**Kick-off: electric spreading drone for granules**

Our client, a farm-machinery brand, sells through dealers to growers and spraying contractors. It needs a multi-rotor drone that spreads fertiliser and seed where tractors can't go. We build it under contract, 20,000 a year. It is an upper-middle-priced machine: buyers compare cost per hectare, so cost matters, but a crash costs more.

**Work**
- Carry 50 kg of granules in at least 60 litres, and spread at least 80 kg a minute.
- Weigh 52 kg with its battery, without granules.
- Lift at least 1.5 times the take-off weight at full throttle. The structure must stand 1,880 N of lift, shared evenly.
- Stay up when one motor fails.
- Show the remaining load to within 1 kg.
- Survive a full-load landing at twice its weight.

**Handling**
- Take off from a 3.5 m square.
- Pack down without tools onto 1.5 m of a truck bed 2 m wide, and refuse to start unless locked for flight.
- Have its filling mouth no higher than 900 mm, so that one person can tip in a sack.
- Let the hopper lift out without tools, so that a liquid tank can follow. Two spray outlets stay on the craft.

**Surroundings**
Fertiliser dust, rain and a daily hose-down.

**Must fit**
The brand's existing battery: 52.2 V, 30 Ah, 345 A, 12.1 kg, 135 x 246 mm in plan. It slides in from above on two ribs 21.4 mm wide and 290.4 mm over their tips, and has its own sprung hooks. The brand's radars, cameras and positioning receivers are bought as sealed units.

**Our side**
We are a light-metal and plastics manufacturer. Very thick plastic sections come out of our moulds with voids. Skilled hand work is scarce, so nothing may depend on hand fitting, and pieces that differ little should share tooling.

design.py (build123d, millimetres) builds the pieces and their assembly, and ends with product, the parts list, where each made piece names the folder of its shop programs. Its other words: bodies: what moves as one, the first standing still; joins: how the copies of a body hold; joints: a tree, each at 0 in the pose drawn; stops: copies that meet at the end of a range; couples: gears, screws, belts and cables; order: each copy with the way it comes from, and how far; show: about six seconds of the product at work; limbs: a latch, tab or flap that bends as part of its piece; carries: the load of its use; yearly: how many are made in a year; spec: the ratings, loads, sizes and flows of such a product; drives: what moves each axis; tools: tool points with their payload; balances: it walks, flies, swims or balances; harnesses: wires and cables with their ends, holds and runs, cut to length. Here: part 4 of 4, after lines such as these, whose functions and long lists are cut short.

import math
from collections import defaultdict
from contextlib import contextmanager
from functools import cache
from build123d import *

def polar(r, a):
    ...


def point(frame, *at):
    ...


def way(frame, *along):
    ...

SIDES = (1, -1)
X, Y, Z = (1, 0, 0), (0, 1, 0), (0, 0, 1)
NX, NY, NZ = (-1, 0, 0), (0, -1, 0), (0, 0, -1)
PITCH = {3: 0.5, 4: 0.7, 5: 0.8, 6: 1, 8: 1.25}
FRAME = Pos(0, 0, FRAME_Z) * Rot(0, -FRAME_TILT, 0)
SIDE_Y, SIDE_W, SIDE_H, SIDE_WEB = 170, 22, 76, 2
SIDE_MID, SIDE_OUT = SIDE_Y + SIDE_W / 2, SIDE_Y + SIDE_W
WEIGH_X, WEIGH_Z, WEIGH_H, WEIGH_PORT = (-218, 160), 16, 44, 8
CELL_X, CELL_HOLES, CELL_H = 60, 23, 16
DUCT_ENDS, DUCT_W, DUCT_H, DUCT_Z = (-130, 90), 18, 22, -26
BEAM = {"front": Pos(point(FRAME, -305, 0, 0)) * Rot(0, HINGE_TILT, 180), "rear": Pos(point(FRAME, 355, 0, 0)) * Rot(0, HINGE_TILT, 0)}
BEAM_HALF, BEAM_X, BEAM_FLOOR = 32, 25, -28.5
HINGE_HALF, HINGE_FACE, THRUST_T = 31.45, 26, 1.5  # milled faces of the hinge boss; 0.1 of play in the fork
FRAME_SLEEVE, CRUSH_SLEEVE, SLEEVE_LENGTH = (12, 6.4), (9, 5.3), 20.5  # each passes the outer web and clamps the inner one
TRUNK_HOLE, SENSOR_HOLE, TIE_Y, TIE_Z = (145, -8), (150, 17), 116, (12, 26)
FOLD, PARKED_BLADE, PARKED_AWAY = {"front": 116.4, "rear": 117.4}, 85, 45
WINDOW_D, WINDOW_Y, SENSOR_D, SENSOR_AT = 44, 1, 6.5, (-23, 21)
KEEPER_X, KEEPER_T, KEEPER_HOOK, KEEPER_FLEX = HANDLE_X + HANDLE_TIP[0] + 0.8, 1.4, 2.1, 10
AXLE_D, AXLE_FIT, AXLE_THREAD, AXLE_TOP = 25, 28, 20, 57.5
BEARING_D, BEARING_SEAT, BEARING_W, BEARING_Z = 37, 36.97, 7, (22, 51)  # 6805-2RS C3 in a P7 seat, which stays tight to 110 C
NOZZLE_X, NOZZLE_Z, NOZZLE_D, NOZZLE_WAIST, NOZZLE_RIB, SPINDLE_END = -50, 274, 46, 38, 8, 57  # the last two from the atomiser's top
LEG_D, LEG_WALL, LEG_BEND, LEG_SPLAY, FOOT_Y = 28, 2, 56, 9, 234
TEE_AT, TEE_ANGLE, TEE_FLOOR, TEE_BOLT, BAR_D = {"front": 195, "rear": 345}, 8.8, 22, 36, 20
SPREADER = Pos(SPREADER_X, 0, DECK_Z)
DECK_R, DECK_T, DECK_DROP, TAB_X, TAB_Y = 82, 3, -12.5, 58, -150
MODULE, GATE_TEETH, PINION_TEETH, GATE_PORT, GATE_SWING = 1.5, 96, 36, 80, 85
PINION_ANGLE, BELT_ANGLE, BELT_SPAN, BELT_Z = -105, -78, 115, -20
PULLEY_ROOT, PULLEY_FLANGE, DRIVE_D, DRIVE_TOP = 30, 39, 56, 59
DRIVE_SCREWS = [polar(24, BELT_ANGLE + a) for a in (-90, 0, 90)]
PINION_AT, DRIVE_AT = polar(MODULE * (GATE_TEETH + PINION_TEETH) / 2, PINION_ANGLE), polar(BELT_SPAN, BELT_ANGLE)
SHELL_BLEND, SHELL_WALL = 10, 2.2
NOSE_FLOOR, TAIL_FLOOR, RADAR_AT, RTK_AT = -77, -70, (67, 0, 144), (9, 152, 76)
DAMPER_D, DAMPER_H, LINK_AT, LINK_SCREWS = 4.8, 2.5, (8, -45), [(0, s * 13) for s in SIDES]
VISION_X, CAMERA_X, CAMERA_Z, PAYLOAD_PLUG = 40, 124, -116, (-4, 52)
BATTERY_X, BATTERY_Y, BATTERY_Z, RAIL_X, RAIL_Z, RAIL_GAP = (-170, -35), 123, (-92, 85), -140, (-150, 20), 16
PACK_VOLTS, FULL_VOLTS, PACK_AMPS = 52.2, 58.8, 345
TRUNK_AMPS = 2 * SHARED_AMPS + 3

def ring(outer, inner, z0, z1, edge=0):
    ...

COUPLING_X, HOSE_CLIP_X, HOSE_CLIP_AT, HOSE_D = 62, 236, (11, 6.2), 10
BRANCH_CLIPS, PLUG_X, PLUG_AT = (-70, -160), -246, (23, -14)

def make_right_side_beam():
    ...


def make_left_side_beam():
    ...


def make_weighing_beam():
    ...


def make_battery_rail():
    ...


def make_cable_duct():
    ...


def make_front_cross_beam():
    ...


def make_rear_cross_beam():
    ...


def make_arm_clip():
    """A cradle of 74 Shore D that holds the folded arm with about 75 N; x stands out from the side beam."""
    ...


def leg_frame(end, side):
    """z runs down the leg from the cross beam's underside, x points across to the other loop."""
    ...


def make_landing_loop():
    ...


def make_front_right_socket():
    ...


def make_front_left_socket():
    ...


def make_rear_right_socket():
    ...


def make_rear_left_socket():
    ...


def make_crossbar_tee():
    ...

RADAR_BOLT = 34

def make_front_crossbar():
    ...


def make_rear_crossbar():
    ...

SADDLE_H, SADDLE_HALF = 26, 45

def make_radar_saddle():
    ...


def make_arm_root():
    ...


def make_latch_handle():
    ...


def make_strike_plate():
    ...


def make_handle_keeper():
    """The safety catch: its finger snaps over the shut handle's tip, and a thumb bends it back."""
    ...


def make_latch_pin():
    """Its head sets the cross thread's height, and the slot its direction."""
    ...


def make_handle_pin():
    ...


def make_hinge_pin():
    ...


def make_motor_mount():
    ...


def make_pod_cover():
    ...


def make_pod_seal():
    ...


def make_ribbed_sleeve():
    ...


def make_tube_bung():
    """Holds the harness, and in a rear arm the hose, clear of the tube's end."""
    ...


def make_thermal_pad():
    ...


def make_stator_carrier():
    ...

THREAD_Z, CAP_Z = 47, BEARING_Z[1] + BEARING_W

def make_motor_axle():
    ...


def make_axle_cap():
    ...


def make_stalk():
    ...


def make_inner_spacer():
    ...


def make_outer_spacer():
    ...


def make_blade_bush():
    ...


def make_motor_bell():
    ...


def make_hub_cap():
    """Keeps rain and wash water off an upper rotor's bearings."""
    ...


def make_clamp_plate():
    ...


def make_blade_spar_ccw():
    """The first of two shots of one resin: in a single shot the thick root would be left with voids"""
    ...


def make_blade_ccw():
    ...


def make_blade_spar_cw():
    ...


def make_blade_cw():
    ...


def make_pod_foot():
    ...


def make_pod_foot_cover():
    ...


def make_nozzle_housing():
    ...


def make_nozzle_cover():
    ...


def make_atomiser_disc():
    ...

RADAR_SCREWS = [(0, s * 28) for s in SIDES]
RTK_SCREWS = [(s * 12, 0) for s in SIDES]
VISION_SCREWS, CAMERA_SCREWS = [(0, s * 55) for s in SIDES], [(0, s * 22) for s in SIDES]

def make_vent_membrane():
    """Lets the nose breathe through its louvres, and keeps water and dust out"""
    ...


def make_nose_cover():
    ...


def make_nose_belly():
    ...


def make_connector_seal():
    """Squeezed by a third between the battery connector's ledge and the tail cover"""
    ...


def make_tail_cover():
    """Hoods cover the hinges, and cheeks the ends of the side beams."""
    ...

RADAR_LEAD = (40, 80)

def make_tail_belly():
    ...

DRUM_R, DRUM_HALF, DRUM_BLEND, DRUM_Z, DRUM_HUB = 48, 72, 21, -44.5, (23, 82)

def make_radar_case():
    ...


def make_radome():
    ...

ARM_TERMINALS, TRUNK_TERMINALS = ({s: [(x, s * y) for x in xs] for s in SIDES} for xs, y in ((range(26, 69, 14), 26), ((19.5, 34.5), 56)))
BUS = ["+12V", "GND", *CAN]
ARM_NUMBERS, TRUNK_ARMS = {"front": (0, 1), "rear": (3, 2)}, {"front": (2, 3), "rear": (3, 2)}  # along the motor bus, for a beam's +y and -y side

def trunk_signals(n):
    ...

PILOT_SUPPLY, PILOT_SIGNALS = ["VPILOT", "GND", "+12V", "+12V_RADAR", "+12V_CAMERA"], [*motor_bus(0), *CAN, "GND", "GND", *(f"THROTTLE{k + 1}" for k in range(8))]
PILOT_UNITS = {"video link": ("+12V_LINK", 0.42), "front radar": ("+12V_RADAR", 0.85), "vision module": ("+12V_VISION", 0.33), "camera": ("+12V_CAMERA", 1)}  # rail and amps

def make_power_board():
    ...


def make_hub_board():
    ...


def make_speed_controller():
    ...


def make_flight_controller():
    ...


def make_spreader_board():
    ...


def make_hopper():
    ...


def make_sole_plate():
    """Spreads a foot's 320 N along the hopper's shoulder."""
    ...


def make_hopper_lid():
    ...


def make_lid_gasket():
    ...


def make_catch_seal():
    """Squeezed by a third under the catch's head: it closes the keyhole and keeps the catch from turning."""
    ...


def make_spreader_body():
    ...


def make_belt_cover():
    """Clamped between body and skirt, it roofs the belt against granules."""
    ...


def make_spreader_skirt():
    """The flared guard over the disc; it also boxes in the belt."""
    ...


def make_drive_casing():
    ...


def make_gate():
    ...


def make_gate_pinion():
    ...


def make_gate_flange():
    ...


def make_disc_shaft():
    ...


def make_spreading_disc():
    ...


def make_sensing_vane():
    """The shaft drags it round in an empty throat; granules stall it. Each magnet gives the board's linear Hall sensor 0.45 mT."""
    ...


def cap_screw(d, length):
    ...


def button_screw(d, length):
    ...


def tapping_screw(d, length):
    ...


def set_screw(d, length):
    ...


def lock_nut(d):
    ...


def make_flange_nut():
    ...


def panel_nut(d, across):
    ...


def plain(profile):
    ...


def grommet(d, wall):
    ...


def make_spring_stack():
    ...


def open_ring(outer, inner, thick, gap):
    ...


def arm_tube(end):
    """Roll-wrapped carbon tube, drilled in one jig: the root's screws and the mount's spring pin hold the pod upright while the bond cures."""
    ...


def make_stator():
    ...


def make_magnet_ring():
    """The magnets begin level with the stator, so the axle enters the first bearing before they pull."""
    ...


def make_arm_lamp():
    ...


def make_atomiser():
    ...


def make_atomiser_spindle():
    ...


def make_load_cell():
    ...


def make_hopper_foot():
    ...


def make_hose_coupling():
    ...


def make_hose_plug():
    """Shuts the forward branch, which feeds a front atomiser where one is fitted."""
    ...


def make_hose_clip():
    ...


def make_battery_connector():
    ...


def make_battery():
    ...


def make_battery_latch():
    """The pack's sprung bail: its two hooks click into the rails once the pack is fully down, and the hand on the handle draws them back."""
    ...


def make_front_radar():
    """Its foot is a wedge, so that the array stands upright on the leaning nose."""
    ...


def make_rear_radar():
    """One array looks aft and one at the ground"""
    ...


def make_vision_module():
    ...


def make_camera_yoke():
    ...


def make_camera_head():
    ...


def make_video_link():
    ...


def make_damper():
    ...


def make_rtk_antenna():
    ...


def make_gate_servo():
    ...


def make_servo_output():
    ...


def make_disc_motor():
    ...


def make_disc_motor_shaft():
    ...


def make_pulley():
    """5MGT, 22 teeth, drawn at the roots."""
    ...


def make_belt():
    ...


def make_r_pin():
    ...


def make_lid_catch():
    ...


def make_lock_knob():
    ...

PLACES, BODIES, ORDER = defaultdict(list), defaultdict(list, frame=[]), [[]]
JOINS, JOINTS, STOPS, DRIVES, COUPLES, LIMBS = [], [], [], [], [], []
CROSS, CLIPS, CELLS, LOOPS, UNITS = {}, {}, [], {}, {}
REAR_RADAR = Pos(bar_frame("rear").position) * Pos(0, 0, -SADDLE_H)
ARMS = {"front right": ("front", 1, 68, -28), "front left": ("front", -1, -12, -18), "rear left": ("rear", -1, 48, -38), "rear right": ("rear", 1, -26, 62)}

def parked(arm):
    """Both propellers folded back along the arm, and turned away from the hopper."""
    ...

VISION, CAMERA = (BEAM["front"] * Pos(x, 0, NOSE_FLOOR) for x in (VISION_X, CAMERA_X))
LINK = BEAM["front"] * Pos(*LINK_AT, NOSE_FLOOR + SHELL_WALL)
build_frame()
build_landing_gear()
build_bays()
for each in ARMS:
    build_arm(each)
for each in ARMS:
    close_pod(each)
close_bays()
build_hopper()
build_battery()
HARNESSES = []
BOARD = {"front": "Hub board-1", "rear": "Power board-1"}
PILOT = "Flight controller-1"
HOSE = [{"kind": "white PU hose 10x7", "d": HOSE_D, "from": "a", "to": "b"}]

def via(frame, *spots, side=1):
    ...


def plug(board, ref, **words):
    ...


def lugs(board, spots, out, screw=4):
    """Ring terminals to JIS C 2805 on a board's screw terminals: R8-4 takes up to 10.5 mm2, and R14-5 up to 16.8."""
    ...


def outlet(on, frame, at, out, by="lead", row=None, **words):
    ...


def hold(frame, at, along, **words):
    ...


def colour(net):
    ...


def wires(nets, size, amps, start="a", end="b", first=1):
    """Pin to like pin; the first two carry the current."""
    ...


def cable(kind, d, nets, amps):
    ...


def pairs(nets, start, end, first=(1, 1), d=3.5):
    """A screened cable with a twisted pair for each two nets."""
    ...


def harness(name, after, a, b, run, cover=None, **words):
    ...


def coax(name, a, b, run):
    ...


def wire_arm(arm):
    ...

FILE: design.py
def wire_frame():
    nose, tail = BEAM.values()
    sensor_way = [(-BEAM_X, *SENSOR_HOLE), (-8, 135, 16), (-9, 112, 0), (-9, 95, -14)]
    for port, s in enumerate(SIDES):
        tray = [(4, 108, -4), (1, 126, -9), (-9, 141, -9), (-BEAM_X, *TRUNK_HOLE)]
        rear = [*via(tail, *tray, (-70, 146, -11), (-102, 152, -21), (-122, 161, -39), (-140, 162, -46), side=s), *via(FRAME, (WEIGH_X[1] - 6, 161, -22), side=s)]
        front = [*via(FRAME, (-200, 145, -22), side=s), *via(nose, *tray[::-1], side=-s)]
        on_beam = {"by": "tape", "on": UNITS[s, "beam"]}
        HARNESSES.append({
            "name": f"trunk {port + 1}", "after": "@power board",
            "ends": {"a": lugs(BOARD["rear"], TRUNK_TERMINALS[s], (-0.4, s, 0), 5), "b": lugs(BOARD["front"], TRUNK_TERMINALS[-s], (-0.4, -s, 0), 5),
                     "c": plug(BOARD["rear"], f"J{10 + port}"), "d": plug(BOARD["front"], f"J{11 - port}")},
            "holds": {name: hold(FRAME, (u, s * (SIDE_Y - 8.5), DUCT_Z), NX, **on_beam) for name, u in (("rear", DUCT_ENDS[1] + 12), ("front", DUCT_ENDS[0] - 12))},
            "runs": [["a", 350, *rear, "rear", 244, "front", 257, *front, "b"], ["c", 335, *rear, "rear"], ["front", 240, *front, "d"]],
            "wires": wires(["VBAT", "GND"], "AWG6 silicone", TRUNK_AMPS), "cables": [pairs(trunk_signals(TRUNK_ARMS["rear"][port]), "c", "d")]})
        clips = {f"clip{k + 1}": hold(FRAME, (u, s * (SIDE_MID + HOSE_CLIP_AT[0]), -SIDE_H / 2 - HOSE_CLIP_AT[1]), NX, by=UNITS[s, u]) for k, u in enumerate(BRANCH_CLIPS)}
        harness(f"forward hose {port + 1}", UNITS[s, "plug"], outlet(UNITS[s, "coupling"], FRAME, (COUPLING_X - 23, s * SIDE_MID, -SIDE_H / 2 - 16), NX, "fitting"),
                outlet(UNITS[s, "plug"], FRAME, (PLUG_X, s * (SIDE_MID + PLUG_AT[0]), SIDE_H / 2 + PLUG_AT[1]), NZ, "fitting"),
                [112, "clip1", 91, "clip2", 134, *via(FRAME, (-204, 199, -42), (-236, 204, -20), side=s)], holds=clips, cables=HOSE)
        harness(f"side load cell {port + 1}", "@power board", outlet(CELLS[1 + port], FRAME, (CELL_X + 16, s * SIDE_MID, SIDE_H / 2 + 12.5), X), plug(BOARD["rear"], f"J{12 + port}"),
                [110, "tape", 260, *via(tail, (-135, 162, 4), (-110, 154, 12), *sensor_way, side=s)],
                holds={"tape": hold(FRAME, (180, s * (SIDE_Y + 5), SIDE_H / 2 + 1.6), X, **on_beam)}, cables=cable("4x0.08 screened cable", 3, ["+3V3", "GND", f"CELL{port + 1}+", f"CELL{port + 1}-"], 0.01))
        harness(f"RTK antenna {port + 1}", "Tail belly-1", outlet(f"RTK antenna-{port + 1}", tail, (RTK_AT[0], s * RTK_AT[1], RTK_AT[2]), NZ, "JST GH 4", X), plug(BOARD["rear"], f"J{14 + port}"),
                [175, *via(tail, (12, 135, 44), (35, 100, 44), (70, 78, 25), side=s)], "twisted", wires=wires(["+12V_RTK", *BUS[1:]], "AWG26", 0.1))
    harness("front load cell", "@power board", outlet(CELLS[0], FRAME, (WEIGH_X[0], -16, SIDE_H / 2 + 12.5), NY), plug(BOARD["front"], "J12"),
            [80, "tape", 205, *via(FRAME, (WEIGH_X[0] - 3, -118, 45)), *via(nose, (-52, 142, 40), *sensor_way)],
            holds={"tape": hold(FRAME, (WEIGH_X[0], -90, SIDE_H / 2 + 1.6), NY, by="tape", on="Weighing beam-1")},
            cables=cable("4x0.08 screened cable", 3, ["+3V3", "GND", "CELL1+", "CELL1-"], 0.01))
    leg = leg_frame("rear", 1)
    harness("rear radar", "Tail belly-1", plug(BOARD["rear"], "J16"), outlet("Rear radar-1", REAR_RADAR, (0, 44, DRUM_Z), Y),
            [305, *via(tail, (82, 46, 10), (92, 58, -5), (80, 70, -32), (48, 80, -42), (*RADAR_LEAD, TAIL_FLOOR), (25, 100, -110)), "t1", 125, "t2", 222, *via(REAR_RADAR, (18, 160, 45), (26, 135, 10), (5, 105, -38), (0, DRUM_HUB[1], DRUM_Z))],
            holds={name: hold(leg, (LEG_D / 2 + 2.2, 0, z), Z, tie=LOOPS[1]) for name, z in (("t1", 170), ("t2", 290))}, cables=cable("4x0.14 cable", 3.8, ["+12V_RADAR", *BUS[1:]], 0.85))

    harness("flight controller supply", "@nose belly", plug(BOARD["front"], "J13"), plug(PILOT, "J1"), [85, *via(nose, (90, -43, 14), (112, -41, 0))], "twisted",
            wires=[[net, f"a.{k + 1}", f"b.{k + 1}", f"AWG20 silicone {colour(net)}", 3] for k, net in enumerate(PILOT_SUPPLY)])
    harness("flight controller signals", "@nose belly", plug(BOARD["front"], "J14"), plug(PILOT, "J2"), [130, *via(nose, (80, 0, 16), (102, 14, 18), (118, 38, -8))], "twisted", wires=wires(PILOT_SIGNALS, "AWG28 silicone", 0.05))
    leads = [("@flight controller", outlet("Video link-1", LINK, (18, 12, 6), X), 125, [(46, -20, -62), (85, -19, -54), (91, -21, -30), (96, -21, -22)]),
             ("@nose belly", outlet("Front radar-1", nose, RADAR_AT, NZ, "JST GH 4", Y), 240, [(70, -25, 100), (105, -25, 50), (104, -9, 0)]),
             ("@flight controller", outlet("Vision module-1", VISION, (0, 0, 0), Z), 115, [(52, 3, -58), (85, 7, -52), (91, 7, -30), (96, 7, -22)]),
             ("@flight controller", outlet("Camera yoke-1", CAMERA, (0, 2, 0), Z), 105, [(116, 8, -60), (94, 21, -54), (91, 21, -30), (96, 21, -22)])]
    for k, ((name, (rail, amps)), (after, start, length, spots)) in enumerate(zip(PILOT_UNITS.items(), leads)):
        harness(name, after, start, plug(PILOT, f"J{k + 3}"), [length, *via(nose, *spots)], "twisted", wires=wires([rail, *BUS[1:]], "AWG26", amps))
    coax("aerial", plug(PILOT, "J7", exit=way(nose, *NY)), outlet("Nose belly-1", nose, (112, -66, NOSE_FLOOR + 3.5), (1, 0.6, 0), "open"), [85, *via(nose, (157, -46, -41), (144, -54, -52), (130, -56, -68))])
    coax("camera video", outlet("Camera yoke-1", CAMERA, (0, -4, 0), Z), outlet("Video link-1", LINK, (8, 18, 6), Y, "U.FL", exit=way(nose, *X)), [125, *via(nose, (112, -6, -64), (60, -12, -70), (36, -22, -70))])
    for k, s in enumerate(SIDES):
        coax(f"video aerial {k + 1}", outlet("Video link-1", LINK, (-10 * s, 18 * s, 6), (0, s, 0)), outlet("Nose belly-1", LINK, (8, 70, 1.3) if s > 0 else (55, -40, 1.3), NY if s > 0 else NX, "open"), [60])
    harness("payload socket", "@nose belly", outlet("Payload socket-1", nose, (*PAYLOAD_PLUG, NOSE_FLOOR + 9), Z), plug(BOARD["front"], "J15"),
            [175, *via(nose, (12, 56, -50), (55, 84, -44), (74, 91, -18), (75, 86, 12))], "twisted", wires=wires(["VLOAD", *BUS[1:]], "AWG20 silicone", 5))


def wire_spreader():
    board, motor, servo = "Spreader board-1", SPREADER * Pos(*DRIVE_AT), SPREADER * Pos(*PINION_AT)
    harness("disc motor", board, outlet("Disc motor-1", motor, (*polar(DRIVE_D / 2, -140), 12), (*polar(1, -140), 0)), plug(board, "J2"),
            [80, *via(SPREADER, (-2, -137, 24), (-2, -138, 46), (-14, -139, 54))], wires=wires(["VBAT", "GND", "DISC_PWM", "DISC_TACHO"], "AWG22 silicone", 4.3))
    harness("gate servo", board, outlet("Gate servo-1", servo, (-11, -30, 10), NX), plug(board, "J3"),
            [90, *via(SPREADER, (-50, -130, 20), (-51, -134, 44), (-42, -137, 57))], wires=wires(["+12V", "GND", "GATE_PWM", "GATE_ANGLE"], "AWG26", 1))
    harness("spreader cable", "@hopper", outlet("Payload socket-1", BEAM["front"], (*PAYLOAD_PLUG, NOSE_FLOOR - 12), NZ, "M12 power 4"), plug(board, "J1", fitted_in_place=True, after=board),
            [395, (-285, -70, 270), (-190, -105, 195), (-90, -116, 163), "gland", 36], holds={"gland": hold(PLACES["Cable gland"][0], (0, 0, 8), NZ, by="Cable gland-1")},
            cables=cable("4x0.75 cable", 6.5, ["VLOAD>VBAT", *BUS[1:]], 5))


wire_frame()
for each in ARMS:
    wire_arm(each)
wire_spreader()

# ---------------------------------------------------------------- pieces
MADE = {
    ("aluminium 6061-T6", "#1b1c1e anodised aluminium"): ["Right side beam", "Left side beam", "Weighing beam", "Battery rail", "Landing loop", "Front crossbar", "Rear crossbar", "Radar saddle", "Axle cap", "Stalk"],
    ("aluminium 6061-T6", "aluminium"): ["Inner spacer", "Outer spacer"],
    ("aluminium 7075-T6", "#1b1c1e anodised aluminium"): ["Clamp plate", "Sole plate"],
    ("aluminium A380", "#232426 paint"): ["Front cross beam", "Front right socket", "Front left socket", "Rear right socket", "Rear left socket",
                                          "Crossbar tee", "Motor mount", "Stator carrier", "Motor bell"],
    ("aluminium A380", "#9a9ea1 paint"): ["Rear cross beam"],
    ("aluminium A380", "#7c8083 paint"): ["Arm root"],
    ("stainless steel 304", "stainless steel"): ["Motor axle", "Blade bush", "Disc shaft", "Gate flange"],
    ("alloy steel 42CrMo4", "zinc steel"): ["Hinge pin", "Latch pin", "Handle pin"],
    ("alloy steel 42CrMo4", "blackened steel"): ["Latch handle"],
    ("stainless spring steel 301", "stainless steel"): ["Strike plate"],
    ("PA6-CF30", "#363739 plastic"): ["Blade CCW", "Blade CW", "Blade spar CCW", "Blade spar CW"],
    ("PA6-GF30", "#38393b plastic"): ["Pod cover", "Nozzle housing", "Nozzle cover"],
    ("PA6-GF30", "black plastic"): ["Drive casing", "Sensing vane", "Gate pinion"],
    ("PA6-GF30", "#a4a7a6 plastic"): ["Spreader body", "Spreader skirt"],
    ("PA6", "#d2d3d0 plastic"): ["Spreading disc"],
    ("PA6", "black plastic"): ["Handle keeper"],
    ("acetal (POM)", "black plastic"): ["Gate", "Atomiser disc"],
    ("ASA", "#9a9ea1 plastic"): ["Nose cover", "Nose belly", "Tail cover", "Tail belly"],
    ("ASA", "black plastic"): ["Ribbed sleeve", "Pod foot", "Pod foot cover"],
    ("ASA", "#b4b6b6 plastic"): ["Radar case", "Radome"],
    ("ASA", "#55524f plastic"): ["Hopper lid"],
    ("PVC", "black plastic"): ["Cable duct"],
    ("HDPE", "#d9d6d0 plastic"): ["Hopper"],
    ("rubber EPDM", "black rubber"): ["Hub cap"],
    ("TPU", "black rubber"): ["Arm clip"],
    ("PC", "black plastic"): ["Belt cover"],
    ("foam", "black rubber"): ["Lid gasket", "Catch seal", "Tube bung", "Pod seal", "Connector seal"],
    ("fabric", "black plastic"): ["Vent membrane"],
    ("silicone", "grey rubber"): ["Thermal pad"],
    ("FR4", "green"): ["Power board", "Hub board", "Speed controller", "Flight controller", "Spreader board"],
}


def thread(d, at, z0, z1, pitch=None, male=False):
    return {"male": male, "d": d, "pitch": pitch or PITCH[d], "from": [*at, z0], "to": [*at, z1]}


def unit(name, finish, grams, material=None, **words):
    return {"bought": name, "finish": finish, "grams": grams, **({"material": material} if material else {}), **words}


ATOMISER = "centrifugal atomiser, brushless motor 52 V 50 W with driver and shut-off valve"
GIMBAL = "pilot camera with coaxial video output and two spotlights on a tilt servo, 12 V 12 W"
SERVO = "waterproof servo 12 V 2.5 N m, 270 degrees, with position feedback"
GEAR_MOTOR = "brushless outrunner planetary gear motor 6:1, 56 x 56, 52 V 220 W, 2.5 N m, 1300 rpm unloaded, with driver"
PACK = "lithium battery pack 14S 52.2 V 30 Ah 345 A with BMS protection, thermistor, fuse, power switch and sprung click latch"
MOTOR = "frameless brushless outrunner motor, stator 100 x 33, 48 rpm/V, 52 V 4000 W"
GREY, BLACK = "#9a9ea1 plastic", "black plastic"
BOUGHT = {
    "Front arm tube": unit("carbon fibre tube 50 x 46 x 687, cut and drilled", "#2c2d30 plastic", 320, "carbon fibre"),
    "Rear arm tube": unit("carbon fibre tube 50 x 46 x 637, cut and drilled", "#2c2d30 plastic", 297, "carbon fibre"),
    "Stator": unit(MOTOR, "copper", 930),
    "Magnet ring": unit(MOTOR, "#55585e paint", 360),
    "Battery": unit(PACK, "#44474a plastic", 12020),
    "Battery latch": unit(PACK, BLACK, 80),
    "Battery connector": unit("sealed anti-spark blade connector 80 V 400 A with CAN contacts, blades floating 1 mm each way", "#c8862a plastic", 260),
    "Front radar": unit("phased-array radar 12 V 10 W, CAN", "#868b8f plastic", 520, threads=[thread(4, at, 0, 10) for at in RADAR_SCREWS]),
    "Rear radar": unit("phased-array radar module, rear and ground, 12 V 10 W, CAN", "aluminium", 330, threads=[thread(4, (0, s * RADAR_BOLT), -SHELL_WALL, -12) for s in SIDES]),
    "Vision module": unit("twin stereo camera module with depth processor 12 V 4 W, CAN", BLACK, 190, threads=[thread(4, at, 0, -10) for at in VISION_SCREWS]),
    "Camera yoke": unit(GIMBAL, BLACK, 90, threads=[thread(4, at, 0, -7.5) for at in CAMERA_SCREWS]),
    "Camera head": unit(GIMBAL, "#38393b plastic", 130),
    "Video link": unit("digital video transmitter 2.4 and 5.8 GHz, 20 Mbit/s, 12 V 5 W, with two aerial leads", "aluminium", 40, threads=[thread(3, at, 0, 8) for at in LINK_SCREWS]),
    "Damper": unit("silicone damping grommet M3 with spacer sleeve, for a 4.8 mm hole", "grey rubber", 0.4, "silicone"),
    "RTK antenna": unit("RTK GNSS antenna with receiver 12 V 1 W, CAN", GREY, 55, threads=[thread(3, at, 0, 8) for at in RTK_SCREWS]),
    "Arm lamp": unit("LED ring lamp 12 V 2 W, red and green, 50 mm bore", "#b9dcc6 plastic", 28),
    "Hinge sensor": unit("inductive proximity sensor 6.5 x 16, smooth barrel, 12 V, NPN open collector, normally open", "stainless steel", 4),
    "Load cell": unit("through-hole compression load cell 50 kg", "#1b1c1e paint", 45),
    "Hopper foot": unit("locating pin 8 x 34 with 18 mm collar and M6 x 15 stud", "stainless steel", 24, threads=[thread(6, (0, 0), 0, -15, male=True)]),
    "Hose coupling": unit("tee hose coupling with check valve, wing nut and cap, 10 mm", BLACK, 37),
    "Hose plug": unit("barbed blanking plug 10 mm with mounting tab", BLACK, 4),
    "Hose clip": unit("nylon P-clip 10 mm", BLACK, 1, "PA6"),
    "Atomiser": unit(ATOMISER, BLACK, 210),
    "Atomiser spindle": unit(ATOMISER, "stainless steel", 4, threads=[thread(3, (0, 0), SPINDLE_END, SPINDLE_END - 8)]),
    "Gate servo": unit(SERVO, BLACK, 65),
    "Servo output": unit(SERVO, "steel", 8, threads=[thread(3, (0, 0), -2.6, 6)]),
    "Disc motor": unit(GEAR_MOTOR, "aluminium", 400, threads=[thread(4, at, DECK_T, 11) for at in DRIVE_SCREWS]),
    "Disc motor shaft": unit(GEAR_MOTOR, "steel", 40),
    "Pulley": unit("timing pulley 5MGT 22 teeth, 10 mm bore", "aluminium", 26, threads=[{"male": False, "d": 4, "pitch": PITCH[4], "from": [PULLEY_ROOT / 2, 0, BELT_Z], "to": [5, 0, BELT_Z]}]),
    "Belt": unit("timing belt 340-5MGT-9", "black rubber", 13, "rubber"),
    "Lip seal": unit("shaft seal 12 x 19 x 5", "black rubber", 2, "rubber NBR"),
    "Circlip": unit("constant-section circlip without lugs 37 x 1.5 x 3.3, for the DIN 472 groove", "blackened steel", 4, "spring steel", flexible=True),
    "R-pin": unit("R-clip 2 mm", "stainless steel", 2, "stainless spring steel 301", flexible=True),
    "Blade washer": unit("PTFE friction washer 12.2 x 32 x 1", "white plastic", 1.5, "PTFE"),
    "Thrust washer": unit("acetal thrust washer 10.1 x 20 x 1.5", BLACK, 0.5, "acetal (POM)"),
    "Rail spacer": unit("aluminium spacer 12 x 5.3 x 16", "aluminium", 4),
    "Crush sleeve": unit("stainless spacer sleeve 9 x 5.3 x 20.5", "stainless steel", 6.7),
    "Frame sleeve": unit("hardened stainless spacer sleeve 12 x 6.4 x 20.5", "stainless steel", 13),
    "Flange nut": unit("flange lock nut DIN 6926 M6, class 10", "zinc steel", 3.5, threads=[thread(6, (0, 0), 0, 7)]),
    "Spring stack": unit("six conical spring washers DIN 6796 M6 in series, 12 free, 3.5 kN/mm", "zinc steel", 8.6, "spring steel"),
    "Blade spring": unit("three-wave spring washer 13 x 24 x 0.3, 1.2 high when free, 90 N at 0.6", "stainless steel", 0.8, "stainless spring steel 301", flexible=True),
    "Clocking pin": unit("spring pin ISO 8752 4 x 6, stainless", "stainless steel", 0.4),
    "Radar sleeve": unit("stainless spacer sleeve 6 x 4.2 x 36", "stainless steel", 4),
    "Small grommet": unit("cable grommet, 12 mm bore, for a 15 mm hole", "black rubber", 1, "rubber EPDM"),
    "Grommet": unit("cable grommet, 17 mm bore, for a 20 mm hole", "black rubber", 1.5, "rubber EPDM"),
    "Lock knob": unit("star knob 30 with M6 x 20 stud", BLACK, 15, threads=[thread(6, (0, 0), 0, -20, male=True)]),
    "Lid catch": unit("quarter-turn wing stud 6 mm with cross pin", BLACK, 6),
    "Payload socket": unit("M12 power panel socket, 4 poles, M16 thread", "stainless steel", 20, threads=[thread(16, (0, 0), 0, -9, 1.5, True)]),
    "Socket nut": unit("panel nut M16 x 1.5", "stainless steel", 2.5, threads=[thread(16, (0, 0), 0, 3, 1.5)]),
    "Gland nut": unit("gland nut M12 x 1.5", BLACK, 1, threads=[thread(12, (0, 0), 0, 3, 1.5)]),
    **{name: {"bought": size} for name, size in {
        "Inner ring 6805": "BEARING 6805", "Outer ring 6805": "BEARING 6805", "Inner ring 6800": "BEARING 6800", "Outer ring 6800": "BEARING 6800",
        "Magnet": "MAGNET 10x5", "Cable gland": "GLAND M12"}.items()},
    "E-clip": {"bought": "DIN6799 6", "finish": "stainless steel"},
    "Thumb nut": {"bought": "DIN466 M8", "finish": "stainless steel"},
    "Stirrer": unit("centre-grooved pin 4 x 80, stainless", "stainless steel", 8),
    "Drive pin": unit("centre-grooved pin ISO 8742 3 x 16, stainless", "stainless steel", 1),
}
# Machine screws, set screws, axle caps and stalks have a locking patch on their threads
STANDARDS = {"Screw": "ISO4762", "Button screw": "ISO7380", "Tapping screw": "TAPPING", "Set screw": "ISO4026", "Nut": "ISO10511", "Washer": "ISO7089"}
PIECES = {name: {"folder": name.lower().replace(" ", "_"), "material": material, "finish": finish} for (material, finish), names in MADE.items() for name in names} | BOUGHT
PIECES |= {name: {"bought": f"{STANDARDS[kind]} {size}", "finish": "stainless steel"} for name in PLACES for kind, _, size in [name.rpartition(" ")] if kind in STANDARDS}
PIECES["Screw M6x40"]["finish"] = "zinc steel"  # class 10.9 at 14 kN: each holds 2.8 kN by friction, and full thrust asks 2.3
PIECES["Motor axle"]["threads"] = [thread(AXLE_THREAD, (0, 0), AXLE_TOP, THREAD_Z - 3, 1)]
for each in ("Axle cap", "Stalk"):
    PIECES[each]["threads"] = [thread(AXLE_THREAD, (0, 0), THREAD_Z, CAP_Z - 2, 1, True)]


def copies(name, piece):
    return [at * piece for at in PLACES[name]]


if __name__ == "__main__":
    assembly = Compound(children=[
        *copies("Right side beam", make_right_side_beam()),  # Right side beam
        *copies("Left side beam", make_left_side_beam()),  # Left side beam
        *copies("Weighing beam", make_weighing_beam()),  # Weighing beam
        *copies("Battery rail", make_battery_rail()),  # Battery rail
        *copies("Landing loop", make_landing_loop()),  # Landing loop
        *copies("Front crossbar", make_front_crossbar()),  # Front crossbar
        *copies("Rear crossbar", make_rear_crossbar()),  # Rear crossbar
        *copies("Radar saddle", make_radar_saddle()),  # Radar saddle
        *copies("Axle cap", make_axle_cap()),  # Axle cap
        *copies("Stalk", make_stalk()),  # Stalk
        *copies("Inner spacer", make_inner_spacer()),  # Inner spacer
        *copies("Outer spacer", make_outer_spacer()),  # Outer spacer
        *copies("Clamp plate", make_clamp_plate()),  # Clamp plate
        *copies("Sole plate", make_sole_plate()),  # Sole plate
        *copies("Front cross beam", make_front_cross_beam()),  # Front cross beam
        *copies("Rear cross beam", make_rear_cross_beam()),  # Rear cross beam
        *copies("Front right socket", make_front_right_socket()),  # Front right socket
        *copies("Front left socket", make_front_left_socket()),  # Front left socket
        *copies("Rear right socket", make_rear_right_socket()),  # Rear right socket
        *copies("Rear left socket", make_rear_left_socket()),  # Rear left socket
        *copies("Arm root", make_arm_root()),  # Arm root
        *copies("Latch handle", make_latch_handle()),  # Latch handle
        *copies("Strike plate", make_strike_plate()),  # Strike plate
        *copies("Handle keeper", make_handle_keeper()),  # Handle keeper
        *copies("Crossbar tee", make_crossbar_tee()),  # Crossbar tee
        *copies("Motor mount", make_motor_mount()),  # Motor mount
        *copies("Stator carrier", make_stator_carrier()),  # Stator carrier
        *copies("Motor bell", make_motor_bell()),  # Motor bell
        *copies("Motor axle", make_motor_axle()),  # Motor axle
        *copies("Blade bush", make_blade_bush()),  # Blade bush
        *copies("Disc shaft", make_disc_shaft()),  # Disc shaft
        *copies("Gate flange", make_gate_flange()),  # Gate flange
        *copies("Hinge pin", make_hinge_pin()),  # Hinge pin
        *copies("Latch pin", make_latch_pin()),  # Latch pin
        *copies("Handle pin", make_handle_pin()),  # Handle pin
        *copies("Blade CCW", make_blade_ccw()),  # Blade CCW
        *copies("Blade CW", make_blade_cw()),  # Blade CW
        *copies("Blade spar CCW", make_blade_spar_ccw()),  # Blade spar CCW
        *copies("Blade spar CW", make_blade_spar_cw()),  # Blade spar CW
        *copies("Pod cover", make_pod_cover()),  # Pod cover
        *copies("Nozzle housing", make_nozzle_housing()),  # Nozzle housing
        *copies("Nozzle cover", make_nozzle_cover()),  # Nozzle cover
        *copies("Drive casing", make_drive_casing()),  # Drive casing
        *copies("Sensing vane", make_sensing_vane()),  # Sensing vane
        *copies("Gate pinion", make_gate_pinion()),  # Gate pinion
        *copies("Spreader body", make_spreader_body()),  # Spreader body
        *copies("Spreader skirt", make_spreader_skirt()),  # Spreader skirt
        *copies("Spreading disc", make_spreading_disc()),  # Spreading disc
        *copies("Gate", make_gate()),  # Gate
        *copies("Atomiser disc", make_atomiser_disc()),  # Atomiser disc
        *copies("Nose cover", make_nose_cover()),  # Nose cover
        *copies("Nose belly", make_nose_belly()),  # Nose belly
        *copies("Tail cover", make_tail_cover()),  # Tail cover
        *copies("Tail belly", make_tail_belly()),  # Tail belly
        *copies("Radar case", make_radar_case()),  # Radar case
        *copies("Radome", make_radome()),  # Radome
        *copies("Ribbed sleeve", make_ribbed_sleeve()),  # Ribbed sleeve
        *copies("Hopper lid", make_hopper_lid()),  # Hopper lid
        *copies("Cable duct", make_cable_duct()),  # Cable duct
        *copies("Hopper", make_hopper()),  # Hopper
        *copies("Pod foot", make_pod_foot()),  # Pod foot
        *copies("Pod foot cover", make_pod_foot_cover()),  # Pod foot cover
        *copies("Arm clip", make_arm_clip()),  # Arm clip
        *copies("Belt cover", make_belt_cover()),  # Belt cover
        *copies("Lid gasket", make_lid_gasket()),  # Lid gasket
        *copies("Catch seal", make_catch_seal()),  # Catch seal
        *copies("Tube bung", make_tube_bung()),  # Tube bung
        *copies("Pod seal", make_pod_seal()),  # Pod seal
        *copies("Connector seal", make_connector_seal()),  # Connector seal
        *copies("Vent membrane", make_vent_membrane()),  # Vent membrane
        *copies("Hub cap", make_hub_cap()),  # Hub cap
        *copies("Thermal pad", make_thermal_pad()),  # Thermal pad
        *copies("Power board", make_power_board()),  # Power board
        *copies("Hub board", make_hub_board()),  # Hub board
        *copies("Speed controller", make_speed_controller()),  # Speed controller
        *copies("Flight controller", make_flight_controller()),  # Flight controller
        *copies("Spreader board", make_spreader_board()),  # Spreader board
        *copies("Front arm tube", arm_tube("front")),  # Front arm tube
        *copies("Rear arm tube", arm_tube("rear")),  # Rear arm tube
        *copies("Stator", make_stator()),  # Stator
        *copies("Magnet ring", make_magnet_ring()),  # Magnet ring
        *copies("Battery", make_battery()),  # Battery
        *copies("Battery latch", make_battery_latch()),  # Battery latch
        *copies("Battery connector", make_battery_connector()),  # Battery connector
        *copies("Front radar", make_front_radar()),  # Front radar
        *copies("Rear radar", make_rear_radar()),  # Rear radar
        *copies("Vision module", make_vision_module()),  # Vision module
        *copies("Camera yoke", make_camera_yoke()),  # Camera yoke
        *copies("Camera head", make_camera_head()),  # Camera head
        *copies("Video link", make_video_link()),  # Video link
        *copies("Damper", make_damper()),  # Damper
        *copies("RTK antenna", make_rtk_antenna()),  # RTK antenna
        *copies("Arm lamp", make_arm_lamp()),  # Arm lamp
        *copies("Hinge sensor", plain(ring(SENSOR_D, 0, -16, 0))),  # Hinge sensor
        *copies("Load cell", make_load_cell()),  # Load cell
        *copies("Hopper foot", make_hopper_foot()),  # Hopper foot
        *copies("Hose coupling", make_hose_coupling()),  # Hose coupling
        *copies("Hose clip", make_hose_clip()),  # Hose clip
        *copies("Hose plug", make_hose_plug()),  # Hose plug
        *copies("Atomiser", make_atomiser()),  # Atomiser
        *copies("Atomiser spindle", make_atomiser_spindle()),  # Atomiser spindle
        *copies("Gate servo", make_gate_servo()),  # Gate servo
        *copies("Servo output", make_servo_output()),  # Servo output
        *copies("Disc motor", make_disc_motor()),  # Disc motor
        *copies("Disc motor shaft", make_disc_motor_shaft()),  # Disc motor shaft
        *copies("Pulley", make_pulley()),  # Pulley
        *copies("Belt", make_belt()),  # Belt
        *copies("Lip seal", plain([(5.9, 3), (8.2, 3), (8.2, 0), (9.6, 0), (9.6, 5), (5.9, 5)])),  # Lip seal
        *copies("Circlip", open_ring(39, 32.4, 1.5, 8)),  # Circlip
        *copies("R-pin", make_r_pin()),  # R-pin
        *copies("Blade washer", plain(ring(32, 12.2, 0, 1))),  # Blade washer
        *copies("Thrust washer", plain(ring(20, 10.1, 0, THRUST_T))),  # Thrust washer
        *copies("Rail spacer", plain(ring(12, 5.3, 0, RAIL_GAP))),  # Rail spacer
        *copies("Crush sleeve", plain(ring(*CRUSH_SLEEVE, 0, SLEEVE_LENGTH))),  # Crush sleeve
        *copies("Frame sleeve", plain(ring(*FRAME_SLEEVE, 0, SLEEVE_LENGTH))),  # Frame sleeve
        *copies("Flange nut", make_flange_nut()),  # Flange nut
        *copies("Spring stack", make_spring_stack()),  # Spring stack
        *copies("Clocking pin", plain(ring(4, 2.4, 0, 6, 0.4))),  # Clocking pin
        *copies("Radar sleeve", plain(ring(6, 4.2, 0, SADDLE_H + BAR_D / 2))),  # Radar sleeve
        *copies("Small grommet", grommet(15, 7.2)),  # Small grommet
        *copies("Grommet", grommet(20, 7.8)),  # Grommet
        *copies("Lock knob", make_lock_knob()),  # Lock knob
        *copies("Lid catch", make_lid_catch()),  # Lid catch
        *copies("Payload socket", plain([(0, -9), (8, -9), (8, 0), (10, 0), (10, 4), (7, 4), (7, 12), (0, 12)])),  # Payload socket
        *copies("Socket nut", panel_nut(16, 19)),  # Socket nut
        *copies("Gland nut", panel_nut(12, 15)),  # Gland nut
        *copies("Inner ring 6805", plain(ring(28.8, AXLE_D, 0, BEARING_W))),  # Inner ring 6805
        *copies("Outer ring 6805", plain(ring(BEARING_D, 29.3, 0, BEARING_W, 0.3))),  # Outer ring 6805
        *copies("Inner ring 6800", plain(ring(12.9, 10, 0, 5))),  # Inner ring 6800
        *copies("Outer ring 6800", plain(ring(19, 13.4, 0, 5, 0.3))),  # Outer ring 6800
        *copies("Magnet", plain(ring(10, 0, 0, 5))),  # Magnet
        *copies("Cable gland", plain([(3.3, -8), (6, -8), (6, 0), (8.3, 0), (8.3, 3.5), (6, 3.5), (6, 5.5), (8.4, 5.5), (8.4, 16), (6, 22), (3.3, 22)])),  # Cable gland
        *copies("E-clip", open_ring(12, 6, 0.7, 5.3)),  # E-clip
        *copies("Thumb nut", plain([(4, 0), (8, 0), (8, 10.4), (16, 10.4), (16, 18.4), (4, 18.4)])),  # Thumb nut
        *copies("Stirrer", plain(ring(4, 0, 0, 80, 0.4))),  # Stirrer
        *copies("Drive pin", plain(ring(3, 0, 0, 16, 0.3))),  # Drive pin

        *copies("Screw M6x40", cap_screw(6, 40)),  # Screw M6x40
        *copies("Screw M5x12", cap_screw(5, 12)),  # Screw M5x12
        *copies("Screw M5x35", cap_screw(5, 35)),  # Screw M5x35
        *copies("Screw M5x45", cap_screw(5, 45)),  # Screw M5x45
        *copies("Screw M4x35", cap_screw(4, 35)),  # Screw M4x35
        *copies("Nut M4", lock_nut(4)),  # Nut M4
        *copies("Screw M4x8", cap_screw(4, 8)),  # Screw M4x8
        *copies("Screw M4x10", cap_screw(4, 10)),  # Screw M4x10
        *copies("Nut M5", lock_nut(5)),  # Nut M5
        *copies("Screw M4x45", cap_screw(4, 45)),  # Screw M4x45
        *copies("Screw M5x10", cap_screw(5, 10)),  # Screw M5x10
        *copies("Screw M4x16", cap_screw(4, 16)),  # Screw M4x16
        *copies("Tapping screw 2.9x9.5", tapping_screw(2.9, 9.5)),  # Tapping screw 2.9x9.5
        *copies("Button screw M5x8", button_screw(5, 8)),  # Button screw M5x8
        *copies("Screw M3x8", cap_screw(3, 8)),  # Screw M3x8
        *copies("Washer M6", plain(ring(12, 6.4, 0, 1.6))),  # Washer M6
        *copies("Button screw M6x12", button_screw(6, 12)),  # Button screw M6x12
        *copies("Screw M6x60", cap_screw(6, 60)),  # Screw M6x60
        *copies("Button screw M4x12", button_screw(4, 12)),  # Button screw M4x12
        *copies("Blade spring", plain(ring(24, 13, 0, 0.8))),  # Blade spring
        *copies("Button screw M8x35", button_screw(8, 35)),  # Button screw M8x35
        *copies("Tapping screw 3.5x13", tapping_screw(3.5, 13)),  # Tapping screw 3.5x13
        *copies("Nut M6", lock_nut(6)),  # Nut M6
        *copies("Set screw M4x6", set_screw(4, 6)),  # Set screw M4x6
        *copies("Set screw M4x10", set_screw(4, 10)),  # Set screw M4x10
        *copies("Tapping screw 2.9x13", tapping_screw(2.9, 13)),  # Tapping screw 2.9x13
        *copies("Washer M8", plain(ring(16, 8.4, 0, 1.6))),  # Washer M8
    ])

ROTORS = [drive["joint"] for drive in DRIVES if drive["joint"].endswith("rotor")]
PARKED = {joint: angle for arm in ARMS for joint, angle in parked(arm).items()}


def running(turns):
    return {**{rotor: 360 * turns + PARKED[rotor] for rotor in ROTORS}, "disc": 240 * turns}


def stowed(word):
    return {joint: angle for joint, angle in PARKED.items() if word in joint}


product = {
    "name": "Coaxial agricultural spreading drone",
    "yearly": 20000,
    "pieces": PIECES,
    "bodies": BODIES,
    "joins": JOINS,
    "joints": sorted(JOINTS, key=lambda joint: (joint["on"] != "frame", "blade" in joint["name"])),
    "stops": STOPS,
    "couples": COUPLES,
    "limbs": LIMBS,
    "drives": DRIVES,
    "tools": [{"on": "Hopper-1", "at": [-20, 0, 560], "payload_kg": 50}],
    "balances": True,
    "harnesses": HARNESSES,
    "order": ORDER[0],
    "carries": [{"on": ["Hopper-1"], "newtons": 490}],
    "show": [
        {"move": {"gate": GATE_SWING}, "seconds": 0.4},
        {"light": True, "seconds": 0.2},
        {"move": {**running(2), "camera": 60}, "seconds": 1.2},
        {"move": {**running(8), "gate": 0, "camera": 0, "vane": 360, "rear left atomiser": 720, "rear right atomiser": 720}, "seconds": 2.6, "steady": True},
        {"move": stowed("blade") | {limb["name"]: KEEPER_FLEX for limb in LIMBS}, "seconds": 0.5},
        {"move": stowed("handle"), "seconds": 0.2},
        {"move": stowed("latch") | {limb["name"]: 0 for limb in LIMBS}, "seconds": 0.2},
        *({"move": {f"{end} {side}": FOLD[end]}, "seconds": 0.5} for side in ("left", "right") for end in BEAM),
    ],
    "spec": {"grams": 52000, "size": [None, None, 820], "volts": PACK_VOLTS,
             "loads": [{"on": "Motor mount-1", "newtons": 470, "way": Z}],
             "flows": [{"of": "granules", "bar": 0, "in": [0, 0, 400], "out": point(SPREADER, 42, 0, -9), "open": {"gate": 0}, "shut": {"gate": GATE_SWING}, "bore": 20}]},
}
